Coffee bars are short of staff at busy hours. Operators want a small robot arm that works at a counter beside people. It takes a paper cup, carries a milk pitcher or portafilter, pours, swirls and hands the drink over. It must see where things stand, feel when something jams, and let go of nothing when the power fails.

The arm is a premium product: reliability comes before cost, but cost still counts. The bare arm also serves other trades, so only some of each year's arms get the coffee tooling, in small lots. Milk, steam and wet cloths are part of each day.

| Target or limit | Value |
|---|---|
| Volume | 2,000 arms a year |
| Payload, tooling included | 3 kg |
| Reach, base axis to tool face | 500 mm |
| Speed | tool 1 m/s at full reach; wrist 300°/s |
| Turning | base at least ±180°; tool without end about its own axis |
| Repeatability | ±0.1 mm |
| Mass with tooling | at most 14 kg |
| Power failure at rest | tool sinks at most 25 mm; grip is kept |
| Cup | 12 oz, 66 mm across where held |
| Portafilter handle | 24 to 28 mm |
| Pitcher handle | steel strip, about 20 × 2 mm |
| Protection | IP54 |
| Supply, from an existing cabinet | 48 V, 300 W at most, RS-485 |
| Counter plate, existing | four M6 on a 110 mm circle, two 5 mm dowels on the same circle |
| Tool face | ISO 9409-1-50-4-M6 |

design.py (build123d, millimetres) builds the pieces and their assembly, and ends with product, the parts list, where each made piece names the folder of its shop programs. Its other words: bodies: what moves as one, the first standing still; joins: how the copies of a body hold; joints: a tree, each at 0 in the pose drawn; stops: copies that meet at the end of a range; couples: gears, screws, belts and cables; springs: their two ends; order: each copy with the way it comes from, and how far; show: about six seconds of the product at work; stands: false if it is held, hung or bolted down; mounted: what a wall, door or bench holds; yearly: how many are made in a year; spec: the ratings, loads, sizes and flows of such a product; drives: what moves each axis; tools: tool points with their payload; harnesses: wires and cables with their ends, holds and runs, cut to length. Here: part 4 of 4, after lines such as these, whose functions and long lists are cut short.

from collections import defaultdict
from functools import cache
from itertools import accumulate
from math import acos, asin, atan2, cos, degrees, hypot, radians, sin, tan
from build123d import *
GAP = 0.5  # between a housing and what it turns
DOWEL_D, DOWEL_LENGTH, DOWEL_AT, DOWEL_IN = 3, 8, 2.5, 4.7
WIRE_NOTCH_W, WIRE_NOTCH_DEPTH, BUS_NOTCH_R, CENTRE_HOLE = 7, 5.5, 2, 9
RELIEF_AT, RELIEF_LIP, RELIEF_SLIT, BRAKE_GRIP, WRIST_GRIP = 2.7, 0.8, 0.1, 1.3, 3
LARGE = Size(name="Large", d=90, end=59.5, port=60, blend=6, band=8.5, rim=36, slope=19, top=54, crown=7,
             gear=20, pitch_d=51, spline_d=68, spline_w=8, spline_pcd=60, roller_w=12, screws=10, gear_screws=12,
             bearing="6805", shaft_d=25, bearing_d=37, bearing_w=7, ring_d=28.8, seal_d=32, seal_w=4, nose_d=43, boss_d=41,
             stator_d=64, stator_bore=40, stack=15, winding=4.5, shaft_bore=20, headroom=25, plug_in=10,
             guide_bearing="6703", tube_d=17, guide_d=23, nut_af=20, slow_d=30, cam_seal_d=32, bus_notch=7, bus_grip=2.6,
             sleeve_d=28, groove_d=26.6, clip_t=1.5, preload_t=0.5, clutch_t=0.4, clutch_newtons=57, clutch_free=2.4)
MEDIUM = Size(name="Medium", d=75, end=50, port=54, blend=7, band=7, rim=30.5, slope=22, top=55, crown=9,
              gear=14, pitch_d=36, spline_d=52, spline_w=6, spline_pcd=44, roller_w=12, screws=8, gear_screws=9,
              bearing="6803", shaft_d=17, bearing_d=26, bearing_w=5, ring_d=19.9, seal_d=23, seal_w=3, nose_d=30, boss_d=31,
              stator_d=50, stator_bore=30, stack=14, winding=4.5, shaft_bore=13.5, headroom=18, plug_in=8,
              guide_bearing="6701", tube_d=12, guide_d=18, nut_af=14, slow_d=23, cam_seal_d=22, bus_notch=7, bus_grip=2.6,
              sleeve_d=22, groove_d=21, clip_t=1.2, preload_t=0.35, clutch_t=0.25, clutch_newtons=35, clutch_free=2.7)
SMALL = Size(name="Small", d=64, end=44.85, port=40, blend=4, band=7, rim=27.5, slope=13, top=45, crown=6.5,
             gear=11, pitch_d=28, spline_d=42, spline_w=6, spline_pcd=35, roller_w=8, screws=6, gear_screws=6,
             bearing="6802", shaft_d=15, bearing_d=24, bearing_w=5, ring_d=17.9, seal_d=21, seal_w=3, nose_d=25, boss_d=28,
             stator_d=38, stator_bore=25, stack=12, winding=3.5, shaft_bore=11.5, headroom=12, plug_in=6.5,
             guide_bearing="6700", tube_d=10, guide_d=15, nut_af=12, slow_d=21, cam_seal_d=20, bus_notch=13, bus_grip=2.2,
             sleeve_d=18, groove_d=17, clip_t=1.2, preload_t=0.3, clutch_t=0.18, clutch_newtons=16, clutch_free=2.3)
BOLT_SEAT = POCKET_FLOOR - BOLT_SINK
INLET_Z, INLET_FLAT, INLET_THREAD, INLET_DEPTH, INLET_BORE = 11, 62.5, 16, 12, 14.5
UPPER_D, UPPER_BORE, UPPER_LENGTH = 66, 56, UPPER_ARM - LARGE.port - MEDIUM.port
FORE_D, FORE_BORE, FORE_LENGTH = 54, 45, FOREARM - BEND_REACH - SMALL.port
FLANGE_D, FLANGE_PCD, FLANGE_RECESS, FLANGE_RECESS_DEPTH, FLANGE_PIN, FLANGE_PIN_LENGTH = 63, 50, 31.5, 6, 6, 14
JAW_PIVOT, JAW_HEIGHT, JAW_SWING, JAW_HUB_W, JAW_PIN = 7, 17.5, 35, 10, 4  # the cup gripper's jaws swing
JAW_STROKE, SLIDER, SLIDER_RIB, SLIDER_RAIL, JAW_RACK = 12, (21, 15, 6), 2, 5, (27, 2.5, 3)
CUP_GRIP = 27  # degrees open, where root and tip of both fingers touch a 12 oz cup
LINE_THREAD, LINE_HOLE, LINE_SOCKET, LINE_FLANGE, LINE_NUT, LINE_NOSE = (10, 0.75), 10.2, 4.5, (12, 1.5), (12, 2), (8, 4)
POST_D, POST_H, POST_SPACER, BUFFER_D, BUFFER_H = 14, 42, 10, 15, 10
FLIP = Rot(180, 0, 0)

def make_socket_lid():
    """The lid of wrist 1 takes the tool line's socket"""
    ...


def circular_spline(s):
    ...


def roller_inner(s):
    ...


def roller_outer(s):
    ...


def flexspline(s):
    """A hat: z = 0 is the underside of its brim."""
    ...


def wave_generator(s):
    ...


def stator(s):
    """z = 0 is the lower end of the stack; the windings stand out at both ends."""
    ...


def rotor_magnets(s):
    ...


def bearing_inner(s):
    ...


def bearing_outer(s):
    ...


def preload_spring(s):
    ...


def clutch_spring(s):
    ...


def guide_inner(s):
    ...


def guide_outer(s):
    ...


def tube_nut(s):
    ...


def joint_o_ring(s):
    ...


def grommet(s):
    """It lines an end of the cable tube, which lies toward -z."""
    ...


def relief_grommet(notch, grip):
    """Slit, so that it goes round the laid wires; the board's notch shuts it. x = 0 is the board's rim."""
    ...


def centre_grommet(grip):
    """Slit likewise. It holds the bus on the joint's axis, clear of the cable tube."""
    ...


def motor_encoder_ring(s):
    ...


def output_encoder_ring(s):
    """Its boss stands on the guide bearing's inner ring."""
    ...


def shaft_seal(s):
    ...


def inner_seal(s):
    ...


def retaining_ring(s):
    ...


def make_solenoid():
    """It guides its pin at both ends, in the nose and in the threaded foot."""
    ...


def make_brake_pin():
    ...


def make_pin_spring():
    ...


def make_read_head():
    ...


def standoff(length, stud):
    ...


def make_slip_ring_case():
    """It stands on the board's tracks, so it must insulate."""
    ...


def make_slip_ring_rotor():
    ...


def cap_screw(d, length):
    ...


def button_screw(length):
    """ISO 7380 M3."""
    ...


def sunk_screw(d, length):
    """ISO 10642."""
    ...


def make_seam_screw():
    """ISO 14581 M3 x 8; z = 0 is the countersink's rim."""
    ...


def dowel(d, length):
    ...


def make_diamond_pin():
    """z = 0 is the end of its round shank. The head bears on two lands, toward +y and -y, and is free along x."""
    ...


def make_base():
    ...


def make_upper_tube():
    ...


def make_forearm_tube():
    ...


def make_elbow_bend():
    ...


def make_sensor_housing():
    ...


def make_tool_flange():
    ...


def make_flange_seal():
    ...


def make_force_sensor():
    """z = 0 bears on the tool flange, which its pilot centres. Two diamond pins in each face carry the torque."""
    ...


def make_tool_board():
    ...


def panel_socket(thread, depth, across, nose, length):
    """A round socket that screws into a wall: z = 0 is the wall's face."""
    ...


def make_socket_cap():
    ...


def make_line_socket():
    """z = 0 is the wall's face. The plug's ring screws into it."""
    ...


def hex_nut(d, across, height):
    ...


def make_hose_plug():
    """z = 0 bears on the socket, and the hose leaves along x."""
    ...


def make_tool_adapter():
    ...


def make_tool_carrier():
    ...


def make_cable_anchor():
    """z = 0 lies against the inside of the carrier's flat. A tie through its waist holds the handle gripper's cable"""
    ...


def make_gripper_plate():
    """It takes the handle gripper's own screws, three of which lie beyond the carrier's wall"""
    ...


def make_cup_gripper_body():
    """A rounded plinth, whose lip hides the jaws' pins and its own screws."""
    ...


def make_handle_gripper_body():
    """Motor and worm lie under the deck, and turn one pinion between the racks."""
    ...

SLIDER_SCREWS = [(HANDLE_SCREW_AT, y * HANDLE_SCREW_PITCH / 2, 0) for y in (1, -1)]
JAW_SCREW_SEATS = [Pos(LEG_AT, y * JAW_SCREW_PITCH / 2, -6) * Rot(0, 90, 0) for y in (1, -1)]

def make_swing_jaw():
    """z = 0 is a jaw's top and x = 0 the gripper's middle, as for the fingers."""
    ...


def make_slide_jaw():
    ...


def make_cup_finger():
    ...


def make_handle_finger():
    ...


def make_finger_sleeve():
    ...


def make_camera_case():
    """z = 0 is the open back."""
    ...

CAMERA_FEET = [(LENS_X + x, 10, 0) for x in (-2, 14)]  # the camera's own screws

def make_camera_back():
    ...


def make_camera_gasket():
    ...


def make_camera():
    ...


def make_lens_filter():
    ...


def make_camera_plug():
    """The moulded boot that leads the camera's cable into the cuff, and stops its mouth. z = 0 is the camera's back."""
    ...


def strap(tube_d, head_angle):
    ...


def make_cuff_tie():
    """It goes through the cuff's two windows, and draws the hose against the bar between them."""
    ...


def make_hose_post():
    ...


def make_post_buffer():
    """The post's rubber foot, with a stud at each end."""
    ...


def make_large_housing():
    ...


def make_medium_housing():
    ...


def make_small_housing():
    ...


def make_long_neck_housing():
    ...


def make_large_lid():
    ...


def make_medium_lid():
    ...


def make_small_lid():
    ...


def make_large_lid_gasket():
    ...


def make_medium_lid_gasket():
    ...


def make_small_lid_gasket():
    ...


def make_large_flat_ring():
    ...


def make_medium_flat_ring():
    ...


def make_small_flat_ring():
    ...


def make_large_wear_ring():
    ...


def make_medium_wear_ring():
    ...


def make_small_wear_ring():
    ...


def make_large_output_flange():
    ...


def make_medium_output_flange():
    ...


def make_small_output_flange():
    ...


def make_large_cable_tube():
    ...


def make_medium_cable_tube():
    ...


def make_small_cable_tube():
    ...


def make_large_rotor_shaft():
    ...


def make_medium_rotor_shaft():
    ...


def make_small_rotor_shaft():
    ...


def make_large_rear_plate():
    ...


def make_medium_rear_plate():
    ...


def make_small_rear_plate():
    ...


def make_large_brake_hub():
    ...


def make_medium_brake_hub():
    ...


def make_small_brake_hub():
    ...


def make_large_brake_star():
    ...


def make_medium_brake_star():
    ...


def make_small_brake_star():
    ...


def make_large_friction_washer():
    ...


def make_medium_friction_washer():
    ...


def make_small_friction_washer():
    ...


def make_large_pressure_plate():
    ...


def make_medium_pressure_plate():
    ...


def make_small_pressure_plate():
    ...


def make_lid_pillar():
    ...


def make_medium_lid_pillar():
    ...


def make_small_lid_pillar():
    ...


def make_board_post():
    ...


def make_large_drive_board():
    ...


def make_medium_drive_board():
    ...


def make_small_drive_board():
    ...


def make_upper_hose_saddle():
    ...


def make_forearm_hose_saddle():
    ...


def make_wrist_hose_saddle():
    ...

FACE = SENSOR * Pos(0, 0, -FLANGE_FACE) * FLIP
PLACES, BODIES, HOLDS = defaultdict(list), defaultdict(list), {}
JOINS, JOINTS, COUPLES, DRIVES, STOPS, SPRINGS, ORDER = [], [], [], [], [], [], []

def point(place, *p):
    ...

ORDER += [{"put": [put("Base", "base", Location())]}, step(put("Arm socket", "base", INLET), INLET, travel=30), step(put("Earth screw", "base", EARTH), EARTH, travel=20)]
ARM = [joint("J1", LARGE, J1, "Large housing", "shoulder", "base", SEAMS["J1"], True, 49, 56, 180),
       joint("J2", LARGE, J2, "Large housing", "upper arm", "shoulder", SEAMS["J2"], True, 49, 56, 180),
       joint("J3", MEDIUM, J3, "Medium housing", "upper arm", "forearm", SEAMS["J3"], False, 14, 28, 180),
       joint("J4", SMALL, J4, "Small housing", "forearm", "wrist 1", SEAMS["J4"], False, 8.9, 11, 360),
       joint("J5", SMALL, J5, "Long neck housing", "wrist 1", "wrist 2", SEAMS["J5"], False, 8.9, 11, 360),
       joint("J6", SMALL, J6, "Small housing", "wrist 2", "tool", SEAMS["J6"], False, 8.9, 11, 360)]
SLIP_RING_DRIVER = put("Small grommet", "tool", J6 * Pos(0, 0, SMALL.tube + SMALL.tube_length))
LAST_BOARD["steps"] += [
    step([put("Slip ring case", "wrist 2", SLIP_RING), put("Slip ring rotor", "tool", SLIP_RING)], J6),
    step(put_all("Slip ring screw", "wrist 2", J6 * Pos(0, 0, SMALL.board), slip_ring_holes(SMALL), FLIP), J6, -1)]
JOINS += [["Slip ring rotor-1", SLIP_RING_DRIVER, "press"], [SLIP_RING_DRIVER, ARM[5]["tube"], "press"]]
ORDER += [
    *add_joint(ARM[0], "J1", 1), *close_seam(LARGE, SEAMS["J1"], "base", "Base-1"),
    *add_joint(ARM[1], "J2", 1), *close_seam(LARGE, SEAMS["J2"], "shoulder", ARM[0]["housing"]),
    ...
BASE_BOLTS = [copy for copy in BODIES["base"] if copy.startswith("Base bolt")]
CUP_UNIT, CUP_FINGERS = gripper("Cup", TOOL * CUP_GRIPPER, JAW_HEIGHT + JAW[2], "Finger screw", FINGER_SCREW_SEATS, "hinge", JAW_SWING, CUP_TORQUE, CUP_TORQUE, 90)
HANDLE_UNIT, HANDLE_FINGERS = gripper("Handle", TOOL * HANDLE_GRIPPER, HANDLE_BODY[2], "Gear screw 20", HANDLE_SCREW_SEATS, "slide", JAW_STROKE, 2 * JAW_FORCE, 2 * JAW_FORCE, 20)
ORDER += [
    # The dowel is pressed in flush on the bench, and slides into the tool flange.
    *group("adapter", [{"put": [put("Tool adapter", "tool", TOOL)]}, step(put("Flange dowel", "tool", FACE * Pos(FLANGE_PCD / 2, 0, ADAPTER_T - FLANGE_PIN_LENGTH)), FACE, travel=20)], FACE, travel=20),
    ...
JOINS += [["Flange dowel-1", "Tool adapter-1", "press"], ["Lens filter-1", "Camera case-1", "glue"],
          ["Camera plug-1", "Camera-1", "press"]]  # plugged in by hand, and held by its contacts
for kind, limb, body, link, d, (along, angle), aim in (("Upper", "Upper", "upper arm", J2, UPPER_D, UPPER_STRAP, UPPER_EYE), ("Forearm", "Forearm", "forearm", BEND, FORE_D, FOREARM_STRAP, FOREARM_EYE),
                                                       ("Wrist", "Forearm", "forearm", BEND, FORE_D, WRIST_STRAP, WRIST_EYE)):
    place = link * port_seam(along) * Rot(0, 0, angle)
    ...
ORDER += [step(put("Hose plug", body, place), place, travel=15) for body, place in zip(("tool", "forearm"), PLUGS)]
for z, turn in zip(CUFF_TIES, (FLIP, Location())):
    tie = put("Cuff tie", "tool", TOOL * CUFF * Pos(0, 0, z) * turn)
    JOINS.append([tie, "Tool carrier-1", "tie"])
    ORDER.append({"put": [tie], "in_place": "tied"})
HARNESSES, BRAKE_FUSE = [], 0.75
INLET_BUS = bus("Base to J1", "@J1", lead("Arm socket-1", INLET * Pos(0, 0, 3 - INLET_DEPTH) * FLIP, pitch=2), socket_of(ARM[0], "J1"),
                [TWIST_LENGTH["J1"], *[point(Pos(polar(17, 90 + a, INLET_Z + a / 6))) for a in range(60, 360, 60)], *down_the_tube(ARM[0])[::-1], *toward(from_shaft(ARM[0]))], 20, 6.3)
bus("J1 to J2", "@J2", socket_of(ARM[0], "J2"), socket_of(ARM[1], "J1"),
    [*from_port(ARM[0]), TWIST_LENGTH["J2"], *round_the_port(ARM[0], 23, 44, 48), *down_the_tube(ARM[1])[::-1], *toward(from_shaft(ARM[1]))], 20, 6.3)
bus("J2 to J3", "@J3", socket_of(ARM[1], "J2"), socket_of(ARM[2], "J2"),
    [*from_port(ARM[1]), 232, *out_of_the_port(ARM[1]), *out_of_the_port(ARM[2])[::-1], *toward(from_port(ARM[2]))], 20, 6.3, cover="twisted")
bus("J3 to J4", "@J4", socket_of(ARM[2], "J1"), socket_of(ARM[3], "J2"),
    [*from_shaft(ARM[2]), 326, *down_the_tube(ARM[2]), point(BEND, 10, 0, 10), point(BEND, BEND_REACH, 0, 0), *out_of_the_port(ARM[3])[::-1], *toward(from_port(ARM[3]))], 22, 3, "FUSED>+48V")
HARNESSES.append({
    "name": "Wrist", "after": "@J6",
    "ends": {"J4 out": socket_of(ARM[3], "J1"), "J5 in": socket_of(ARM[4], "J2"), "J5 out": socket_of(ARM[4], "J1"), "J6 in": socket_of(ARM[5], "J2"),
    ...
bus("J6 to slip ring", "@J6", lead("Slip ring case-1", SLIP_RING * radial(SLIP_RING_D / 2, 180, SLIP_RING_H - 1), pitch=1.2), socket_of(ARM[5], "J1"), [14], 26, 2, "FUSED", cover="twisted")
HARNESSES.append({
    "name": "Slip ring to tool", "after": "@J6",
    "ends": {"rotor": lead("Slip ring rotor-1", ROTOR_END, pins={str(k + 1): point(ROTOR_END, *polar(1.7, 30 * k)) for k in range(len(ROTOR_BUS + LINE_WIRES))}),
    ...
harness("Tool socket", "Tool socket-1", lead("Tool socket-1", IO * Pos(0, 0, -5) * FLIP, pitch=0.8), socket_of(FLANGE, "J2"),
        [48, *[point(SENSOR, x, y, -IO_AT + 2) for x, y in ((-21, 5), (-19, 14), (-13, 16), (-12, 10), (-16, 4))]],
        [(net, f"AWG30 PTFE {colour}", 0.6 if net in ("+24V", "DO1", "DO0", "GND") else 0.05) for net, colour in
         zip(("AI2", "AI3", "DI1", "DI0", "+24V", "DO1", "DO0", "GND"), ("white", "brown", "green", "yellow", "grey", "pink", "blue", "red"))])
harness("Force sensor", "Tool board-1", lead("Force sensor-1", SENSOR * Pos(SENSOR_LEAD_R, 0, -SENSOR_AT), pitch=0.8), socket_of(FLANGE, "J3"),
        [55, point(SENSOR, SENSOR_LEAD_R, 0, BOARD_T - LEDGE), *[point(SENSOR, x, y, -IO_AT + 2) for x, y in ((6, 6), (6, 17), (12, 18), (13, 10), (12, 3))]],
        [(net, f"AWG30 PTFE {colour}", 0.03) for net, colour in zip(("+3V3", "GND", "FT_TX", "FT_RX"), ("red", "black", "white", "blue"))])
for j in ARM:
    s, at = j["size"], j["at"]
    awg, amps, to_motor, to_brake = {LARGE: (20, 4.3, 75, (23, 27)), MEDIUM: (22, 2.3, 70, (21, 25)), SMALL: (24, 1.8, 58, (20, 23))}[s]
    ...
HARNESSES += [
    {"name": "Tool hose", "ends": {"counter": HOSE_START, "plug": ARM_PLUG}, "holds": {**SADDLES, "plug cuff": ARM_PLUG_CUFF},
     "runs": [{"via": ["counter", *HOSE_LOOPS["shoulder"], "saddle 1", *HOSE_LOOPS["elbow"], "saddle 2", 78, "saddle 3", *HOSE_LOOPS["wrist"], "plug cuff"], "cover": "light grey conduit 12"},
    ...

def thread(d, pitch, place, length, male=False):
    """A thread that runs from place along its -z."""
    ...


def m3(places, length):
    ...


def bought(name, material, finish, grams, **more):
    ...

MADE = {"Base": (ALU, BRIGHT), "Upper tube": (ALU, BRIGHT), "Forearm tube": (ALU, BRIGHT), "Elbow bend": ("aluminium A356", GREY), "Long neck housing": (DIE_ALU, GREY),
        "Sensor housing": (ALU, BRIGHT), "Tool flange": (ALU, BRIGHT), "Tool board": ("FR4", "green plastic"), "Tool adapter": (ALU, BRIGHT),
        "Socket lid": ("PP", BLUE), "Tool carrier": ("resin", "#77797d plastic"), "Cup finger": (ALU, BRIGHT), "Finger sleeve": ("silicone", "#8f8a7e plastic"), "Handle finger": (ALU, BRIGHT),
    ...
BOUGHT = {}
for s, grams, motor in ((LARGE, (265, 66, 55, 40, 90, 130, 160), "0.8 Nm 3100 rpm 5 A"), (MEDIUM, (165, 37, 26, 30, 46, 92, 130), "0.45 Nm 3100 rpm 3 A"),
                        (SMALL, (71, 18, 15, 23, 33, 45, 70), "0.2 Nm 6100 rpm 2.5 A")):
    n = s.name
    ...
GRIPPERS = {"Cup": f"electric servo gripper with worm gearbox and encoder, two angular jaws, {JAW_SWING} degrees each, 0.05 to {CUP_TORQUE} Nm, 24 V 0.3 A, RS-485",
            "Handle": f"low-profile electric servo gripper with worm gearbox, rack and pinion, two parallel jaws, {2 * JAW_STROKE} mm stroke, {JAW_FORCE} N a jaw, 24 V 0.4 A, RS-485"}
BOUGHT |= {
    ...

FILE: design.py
    **{f"Cup gripper {kind} jaw": bought(GRIPPERS["Cup"], "steel", "#a39b86 paint", 28, threads=m3(JAW_SCREW_SEATS, 8)) for kind in ("piston", "follower")},
    **{f"Handle gripper {kind} jaw": bought(GRIPPERS["Handle"], "steel", "blackened steel", 17, threads=m3(SLIDER_SCREWS, SLIDER[2] - GAP)) for kind in ("piston", "follower")},
    "Post buffer": bought(f"rubber buffer {BUFFER_D} x {BUFFER_H}, 40 Shore A, two steel studs M3 x 6", "rubber NR", "#8b8d92 plastic", 5,
                          threads=[thread(3, 0.5, Pos(0, 0, z), 6, male=True) for z in (0, BUFFER_H + 6)]),
    "Camera": bought("Ethernet camera, 100BASE-T1, with lens and M8 socket, 24 V 1.5 W", "aluminium", "black plastic", 70, threads=m3([Pos(p) * FLIP for p in CAMERA_FEET], 7)),
    "Lens filter": bought("protective glass filter in a ring, 43 mm", "glass", "black plastic", 12),
    "Camera plug": bought("M8 plug, four solder cups, in an angled boot", "TPE", "#8d949c plastic", 7),
    "Upper strap": bought("cable tie 4.8 x 300", "PA6", "#9a9a96 plastic", 1.8, flexible=True),
    "Forearm strap": bought("cable tie 4.8 x 250", "PA6", "#85878a plastic", 1.5, flexible=True),
    "Cuff tie": bought("cable tie 2.5 x 100", "PA6", "#8a857c plastic", 0.3, flexible=True),
    "Seam screw": bought("countersunk hexalobular screw ISO 14581 M3 x 8, 10.9", "steel", "blackened steel", 0.5, threads=[thread(3, 0.5, Pos(0, 0, -1.4), 6.35, male=True)]),
    **{piece: {"bought": standard} for piece, standard in {
        "Flange seal": "ORING 56x2", "Seam dowel": "ISO2338 3x8", "Flange dowel": "ISO2338 6x14", "Earth screw": "ISO4762 M4x8", "Board screw": "ISO7380 M3x6", "Mount screw": "ISO4762 M3x8",
        "Plate screw": "ISO4762 M3x10", "Finger screw": "ISO10642 M3x12", "Gripper nut": "ISO4032 M3", "Gear screw 16": "ISO4762 M3x16", "Gear screw 20": "ISO4762 M3x20",
        "Slip ring screw": "ISO4762 M2x6", "Adapter screw": "ISO10642 M6x16", "Gripper screw": "ISO10642 M4x10", "Camera screw": "ISO10642 M3x8"}.items()},
    "Base bolt": bought("socket head cap screw M6, as long as the counter needs", "stainless steel", "stainless steel", 5,
                        threads=[thread(6, 1, Pos(0, 0, -2), BOLT_SEAT - 2, male=True)]),
    **{piece: {"bought": "ISO7380 M3x8", "finish": "stainless steel"} for piece in ("Lid screw", "Tool screw")}}
PIECES = {name: {"folder": name.lower().replace(" ", "_"), "material": material, "finish": finish} for name, (material, finish) in MADE.items()} | BOUGHT


def copies(piece, shape):
    return [place * shape for place in PLACES[piece]]


if __name__ == "__main__":
    assembly = Compound(children=[
        *copies("Base", make_base()),  # Base
        *copies("Large housing", make_large_housing()),  # Large housing
        *copies("Medium housing", make_medium_housing()),  # Medium housing
        *copies("Small housing", make_small_housing()),  # Small housing
        *copies("Long neck housing", make_long_neck_housing()),  # Long neck housing
        *copies("Large lid", make_large_lid()),  # Large lid
        *copies("Medium lid", make_medium_lid()),  # Medium lid
        *copies("Small lid", make_small_lid()),  # Small lid
        *copies("Socket lid", make_socket_lid()),  # Socket lid
        *copies("Large lid gasket", make_large_lid_gasket()),  # Large lid gasket
        *copies("Medium lid gasket", make_medium_lid_gasket()),  # Medium lid gasket
        *copies("Small lid gasket", make_small_lid_gasket()),  # Small lid gasket
        *copies("Large flat ring", make_large_flat_ring()),  # Large flat ring
        *copies("Medium flat ring", make_medium_flat_ring()),  # Medium flat ring
        *copies("Small flat ring", make_small_flat_ring()),  # Small flat ring
        *copies("Large wear ring", make_large_wear_ring()),  # Large wear ring
        *copies("Medium wear ring", make_medium_wear_ring()),  # Medium wear ring
        *copies("Small wear ring", make_small_wear_ring()),  # Small wear ring
        *copies("Large output flange", make_large_output_flange()),  # Large output flange
        *copies("Medium output flange", make_medium_output_flange()),  # Medium output flange
        *copies("Small output flange", make_small_output_flange()),  # Small output flange
        *copies("Large cable tube", make_large_cable_tube()),  # Large cable tube
        *copies("Medium cable tube", make_medium_cable_tube()),  # Medium cable tube
        *copies("Small cable tube", make_small_cable_tube()),  # Small cable tube
        *copies("Large rotor shaft", make_large_rotor_shaft()),  # Large rotor shaft
        *copies("Medium rotor shaft", make_medium_rotor_shaft()),  # Medium rotor shaft
        *copies("Small rotor shaft", make_small_rotor_shaft()),  # Small rotor shaft
        *copies("Large rear plate", make_large_rear_plate()),  # Large rear plate
        *copies("Medium rear plate", make_medium_rear_plate()),  # Medium rear plate
        *copies("Small rear plate", make_small_rear_plate()),  # Small rear plate
        *copies("Large brake hub", make_large_brake_hub()),  # Large brake hub
        *copies("Medium brake hub", make_medium_brake_hub()),  # Medium brake hub
        *copies("Small brake hub", make_small_brake_hub()),  # Small brake hub
        *copies("Large brake star", make_large_brake_star()),  # Large brake star
        *copies("Medium brake star", make_medium_brake_star()),  # Medium brake star
        *copies("Small brake star", make_small_brake_star()),  # Small brake star
        *copies("Large friction washer", make_large_friction_washer()),  # Large friction washer
        *copies("Medium friction washer", make_medium_friction_washer()),  # Medium friction washer
        *copies("Small friction washer", make_small_friction_washer()),  # Small friction washer
        *copies("Large pressure plate", make_large_pressure_plate()),  # Large pressure plate
        *copies("Medium pressure plate", make_medium_pressure_plate()),  # Medium pressure plate
        *copies("Small pressure plate", make_small_pressure_plate()),  # Small pressure plate
        *copies("Large drive board", make_large_drive_board()),  # Large drive board
        *copies("Medium drive board", make_medium_drive_board()),  # Medium drive board
        *copies("Small drive board", make_small_drive_board()),  # Small drive board
        *copies("Upper hose saddle", make_upper_hose_saddle()),  # Upper hose saddle

        *copies("Forearm hose saddle", make_forearm_hose_saddle()),  # Forearm hose saddle
        *copies("Wrist hose saddle", make_wrist_hose_saddle()),  # Wrist hose saddle
        *copies("Upper tube", make_upper_tube()),  # Upper tube
        *copies("Elbow bend", make_elbow_bend()),  # Elbow bend
        *copies("Forearm tube", make_forearm_tube()),  # Forearm tube
        *copies("Sensor housing", make_sensor_housing()),  # Sensor housing
        *copies("Tool flange", make_tool_flange()),  # Tool flange
        *copies("Tool board", make_tool_board()),  # Tool board
        *copies("Tool adapter", make_tool_adapter()),  # Tool adapter
        *copies("Tool carrier", make_tool_carrier()),  # Tool carrier
        *copies("Cup finger", make_cup_finger()),  # Cup finger
        *copies("Finger sleeve", make_finger_sleeve()),  # Finger sleeve
        *copies("Handle finger", make_handle_finger()),  # Handle finger
        *copies("Camera case", make_camera_case()),  # Camera case
        *copies("Camera back", make_camera_back()),  # Camera back
        *copies("Camera gasket", make_camera_gasket()),  # Camera gasket
        *copies("Hose post", make_hose_post()),  # Hose post
        *copies("Lid pillar", make_lid_pillar()),  # Lid pillar
        *copies("Medium lid pillar", make_medium_lid_pillar()),  # Medium lid pillar
        *copies("Small lid pillar", make_small_lid_pillar()),  # Small lid pillar
        *copies("Board post", make_board_post()),  # Board post
        *copies("Gripper plate", make_gripper_plate()),  # Gripper plate
        *copies("Cable anchor", make_cable_anchor()),  # Cable anchor
        *copies("Large stator", stator(LARGE)),  # Large stator
        *copies("Medium stator", stator(MEDIUM)),  # Medium stator
        *copies("Small stator", stator(SMALL)),  # Small stator
        *copies("Large rotor magnets", rotor_magnets(LARGE)),  # Large rotor magnets
        *copies("Medium rotor magnets", rotor_magnets(MEDIUM)),  # Medium rotor magnets
        *copies("Small rotor magnets", rotor_magnets(SMALL)),  # Small rotor magnets
        *copies("Large motor bearing inner", bearing_inner(LARGE)),  # Large motor bearing inner
        *copies("Medium motor bearing inner", bearing_inner(MEDIUM)),  # Medium motor bearing inner
        *copies("Small motor bearing inner", bearing_inner(SMALL)),  # Small motor bearing inner
        *copies("Large motor bearing outer", bearing_outer(LARGE)),  # Large motor bearing outer
        *copies("Medium motor bearing outer", bearing_outer(MEDIUM)),  # Medium motor bearing outer
        *copies("Small motor bearing outer", bearing_outer(SMALL)),  # Small motor bearing outer
        *copies("Large shaft seal", shaft_seal(LARGE)),  # Large shaft seal
        *copies("Medium shaft seal", shaft_seal(MEDIUM)),  # Medium shaft seal
        *copies("Small shaft seal", shaft_seal(SMALL)),  # Small shaft seal
        *copies("Large preload spring", preload_spring(LARGE)),  # Large preload spring
        *copies("Medium preload spring", preload_spring(MEDIUM)),  # Medium preload spring
        *copies("Small preload spring", preload_spring(SMALL)),  # Small preload spring
        *copies("Large wave generator", wave_generator(LARGE)),  # Large wave generator
        *copies("Medium wave generator", wave_generator(MEDIUM)),  # Medium wave generator
        *copies("Small wave generator", wave_generator(SMALL)),  # Small wave generator
        *copies("Large flexspline", flexspline(LARGE)),  # Large flexspline
        *copies("Medium flexspline", flexspline(MEDIUM)),  # Medium flexspline
        *copies("Small flexspline", flexspline(SMALL)),  # Small flexspline
        *copies("Large circular spline", circular_spline(LARGE)),  # Large circular spline
        *copies("Medium circular spline", circular_spline(MEDIUM)),  # Medium circular spline
        *copies("Small circular spline", circular_spline(SMALL)),  # Small circular spline
        *copies("Large output bearing inner", roller_inner(LARGE)),  # Large output bearing inner
        *copies("Medium output bearing inner", roller_inner(MEDIUM)),  # Medium output bearing inner
        *copies("Small output bearing inner", roller_inner(SMALL)),  # Small output bearing inner
        *copies("Large output bearing outer", roller_outer(LARGE)),  # Large output bearing outer
        *copies("Medium output bearing outer", roller_outer(MEDIUM)),  # Medium output bearing outer
        *copies("Small output bearing outer", roller_outer(SMALL)),  # Small output bearing outer
        *copies("Large clutch spring", clutch_spring(LARGE)),  # Large clutch spring
        *copies("Medium clutch spring", clutch_spring(MEDIUM)),  # Medium clutch spring
        *copies("Small clutch spring", clutch_spring(SMALL)),  # Small clutch spring
        *copies("Large inner seal", inner_seal(LARGE)),  # Large inner seal
        *copies("Medium inner seal", inner_seal(MEDIUM)),  # Medium inner seal
        *copies("Small inner seal", inner_seal(SMALL)),  # Small inner seal
        *copies("Large joint O-ring", joint_o_ring(LARGE)),  # Large joint O-ring
        *copies("Medium joint O-ring", joint_o_ring(MEDIUM)),  # Medium joint O-ring
        *copies("Small joint O-ring", joint_o_ring(SMALL)),  # Small joint O-ring
        *copies("Large guide bearing inner", guide_inner(LARGE)),  # Large guide bearing inner
        *copies("Medium guide bearing inner", guide_inner(MEDIUM)),  # Medium guide bearing inner
        *copies("Small guide bearing inner", guide_inner(SMALL)),  # Small guide bearing inner
        *copies("Large guide bearing outer", guide_outer(LARGE)),  # Large guide bearing outer
        *copies("Medium guide bearing outer", guide_outer(MEDIUM)),  # Medium guide bearing outer
        *copies("Small guide bearing outer", guide_outer(SMALL)),  # Small guide bearing outer
        *copies("Large tube nut", tube_nut(LARGE)),  # Large tube nut
        *copies("Medium tube nut", tube_nut(MEDIUM)),  # Medium tube nut
        *copies("Small tube nut", tube_nut(SMALL)),  # Small tube nut
        *copies("Large grommet", grommet(LARGE)),  # Large grommet
        *copies("Medium grommet", grommet(MEDIUM)),  # Medium grommet
        *copies("Small grommet", grommet(SMALL)),  # Small grommet
        *copies("Large retaining ring", retaining_ring(LARGE)),  # Large retaining ring
        *copies("Medium retaining ring", retaining_ring(MEDIUM)),  # Medium retaining ring
        *copies("Small retaining ring", retaining_ring(SMALL)),  # Small retaining ring
        *copies("Large motor encoder ring", motor_encoder_ring(LARGE)),  # Large motor encoder ring
        *copies("Medium motor encoder ring", motor_encoder_ring(MEDIUM)),  # Medium motor encoder ring
        *copies("Small motor encoder ring", motor_encoder_ring(SMALL)),  # Small motor encoder ring
        *copies("Large output encoder ring", output_encoder_ring(LARGE)),  # Large output encoder ring
        *copies("Medium output encoder ring", output_encoder_ring(MEDIUM)),  # Medium output encoder ring
        *copies("Small output encoder ring", output_encoder_ring(SMALL)),  # Small output encoder ring
        *copies("Output encoder head", make_read_head()),  # Output encoder head
        *copies("Motor encoder head", make_read_head()),  # Motor encoder head
        *copies("Brake solenoid", make_solenoid()),  # Brake solenoid
        *copies("Brake pin", make_brake_pin()),  # Brake pin
        *copies("Brake pin spring", make_pin_spring()),  # Brake pin spring
        *copies("Relief grommet", relief_grommet(LARGE.bus_notch, LARGE.bus_grip)),  # Relief grommet
        *copies("Small relief grommet", relief_grommet(SMALL.bus_notch, SMALL.bus_grip)),  # Small relief grommet
        *copies("Wrist relief grommet", relief_grommet(SMALL.bus_notch, WRIST_GRIP)),  # Wrist relief grommet
        *copies("Brake lead grommet", relief_grommet(WIRE_NOTCH_W, BRAKE_GRIP)),  # Brake lead grommet
        *copies("Centre grommet", centre_grommet(LARGE.bus_grip)),  # Centre grommet
        *copies("Small centre grommet", centre_grommet(WRIST_GRIP)),  # Small centre grommet
        *copies("Slip ring case", make_slip_ring_case()),  # Slip ring case
        *copies("Slip ring rotor", make_slip_ring_rotor()),  # Slip ring rotor
        *copies("Force sensor", make_force_sensor()),  # Force sensor
        *copies("Flange seal", make_flange_seal()),  # Flange seal
        *copies("Arm socket", panel_socket(INLET_THREAD, INLET_DEPTH - 3, 18, 12, 16)),  # Arm socket
        *copies("Tool socket", panel_socket(8, 5, 10, 8, 7)),  # Tool socket
        *copies("Socket cap", make_socket_cap()),  # Socket cap
        *copies("Line socket", make_line_socket()),  # Line socket
        *copies("Line socket nut", hex_nut(LINE_THREAD[0], *LINE_NUT)),  # Line socket nut
        *copies("Hose plug", make_hose_plug()),  # Hose plug
        *copies("Cup gripper body", make_cup_gripper_body()),  # Cup gripper body
        *copies("Cup gripper piston jaw", make_swing_jaw()),  # Cup gripper piston jaw
        *copies("Cup gripper follower jaw", make_swing_jaw()),  # Cup gripper follower jaw
        *copies("Handle gripper body", make_handle_gripper_body()),  # Handle gripper body
        *copies("Handle gripper piston jaw", make_slide_jaw()),  # Handle gripper piston jaw
        *copies("Handle gripper follower jaw", make_slide_jaw()),  # Handle gripper follower jaw
        *copies("Camera", make_camera()),  # Camera
        *copies("Lens filter", make_lens_filter()),  # Lens filter
        *copies("Camera plug", make_camera_plug()),  # Camera plug
        *copies("Upper strap", strap(UPPER_D, 78)),  # Upper strap
        *copies("Forearm strap", strap(FORE_D, 115)),  # Forearm strap
        *copies("Cuff tie", make_cuff_tie()),  # Cuff tie
        *copies("Post buffer", make_post_buffer()),  # Post buffer
        *copies("Standoff 10", standoff(POST_SPACER, 6)),  # Standoff 10
        *copies("Seam dowel", dowel(DOWEL_D, DOWEL_LENGTH)),  # Seam dowel
        *copies("Diamond pin", make_diamond_pin()),  # Diamond pin
        *copies("Flange dowel", dowel(FLANGE_PIN, FLANGE_PIN_LENGTH)),  # Flange dowel
        *copies("Base bolt", cap_screw(6, BOLT_SEAT)),  # Base bolt
        *copies("Earth screw", cap_screw(4, 8)),  # Earth screw
        *copies("Seam screw", make_seam_screw()),  # Seam screw
        *copies("Lid screw", button_screw(8)),  # Lid screw
        *copies("Board screw", button_screw(6)),  # Board screw
        *copies("Mount screw", cap_screw(3, 8)),  # Mount screw
        *copies("Tool screw", button_screw(8)),  # Tool screw
        *copies("Plate screw", cap_screw(3, 10)),  # Plate screw
        *copies("Finger screw", sunk_screw(3, 12)),  # Finger screw
        *copies("Gripper nut", hex_nut(3, 5.5, 2.4)),  # Gripper nut
        *copies("Gear screw 16", cap_screw(3, 16)),  # Gear screw 16
        *copies("Gear screw 20", cap_screw(3, 20)),  # Gear screw 20
        *copies("Slip ring screw", cap_screw(2, 6)),  # Slip ring screw
        *copies("Adapter screw", sunk_screw(6, 16)),  # Adapter screw
        *copies("Gripper screw", sunk_screw(4, 10)),  # Gripper screw
        *copies("Camera screw", sunk_screw(3, 8)),  # Camera screw
    ])

product = {
    "name": "Barista robot arm",
    "yearly": 2000,  # arms; only some of them get this tooling
    "pieces": PIECES,
    "bodies": dict(BODIES), "joins": JOINS, "joints": JOINTS, "stops": STOPS, "couples": COUPLES, "springs": SPRINGS, "drives": DRIVES,
    "tools": [{"on": "Tool flange-1", "at": point(FACE), "payload_kg": 3}],
    "harnesses": HARNESSES,
    "order": ORDER,
    "show": [{"move": {"J2": -4, "J3": -24, "J4": -22.5, "J6": 54, "cup gripper": JAW_SWING, "handle gripper": JAW_STROKE}, "seconds": 1.2},
             {"move": {"J1": 20, "J2": 16, "J3": -34, "J4": -12.5, "J5": 11}, "seconds": 1},
             {"move": {"cup gripper": CUP_GRIP, "handle gripper": 0}, "seconds": 0.4},
             {"move": {"J1": 55, "J2": 5, "J3": -58, "J4": -47.5, "J5": -35}, "seconds": 1.4},
             {"move": {"J6": 95}, "seconds": 0.6},
             {"move": {"J6": 54, "cup gripper": JAW_SWING}, "seconds": 0.6},
             {"move": {"J1": 0, "J2": 0, "J3": 0, "J4": 0, "J5": 0, "J6": 0, "cup gripper": 0}, "seconds": 1.5}],
    "stands": False, "mounted": ["Base-1", *BASE_BOLTS],  # the counter has the bolts' threads, and two dowels
    "spec": {"grams": 12000, "volts": 48, "watts": 300, "mates": [["Base-1", "PCD 110"], ["Tool flange-1", "PCD 50"]]},
}
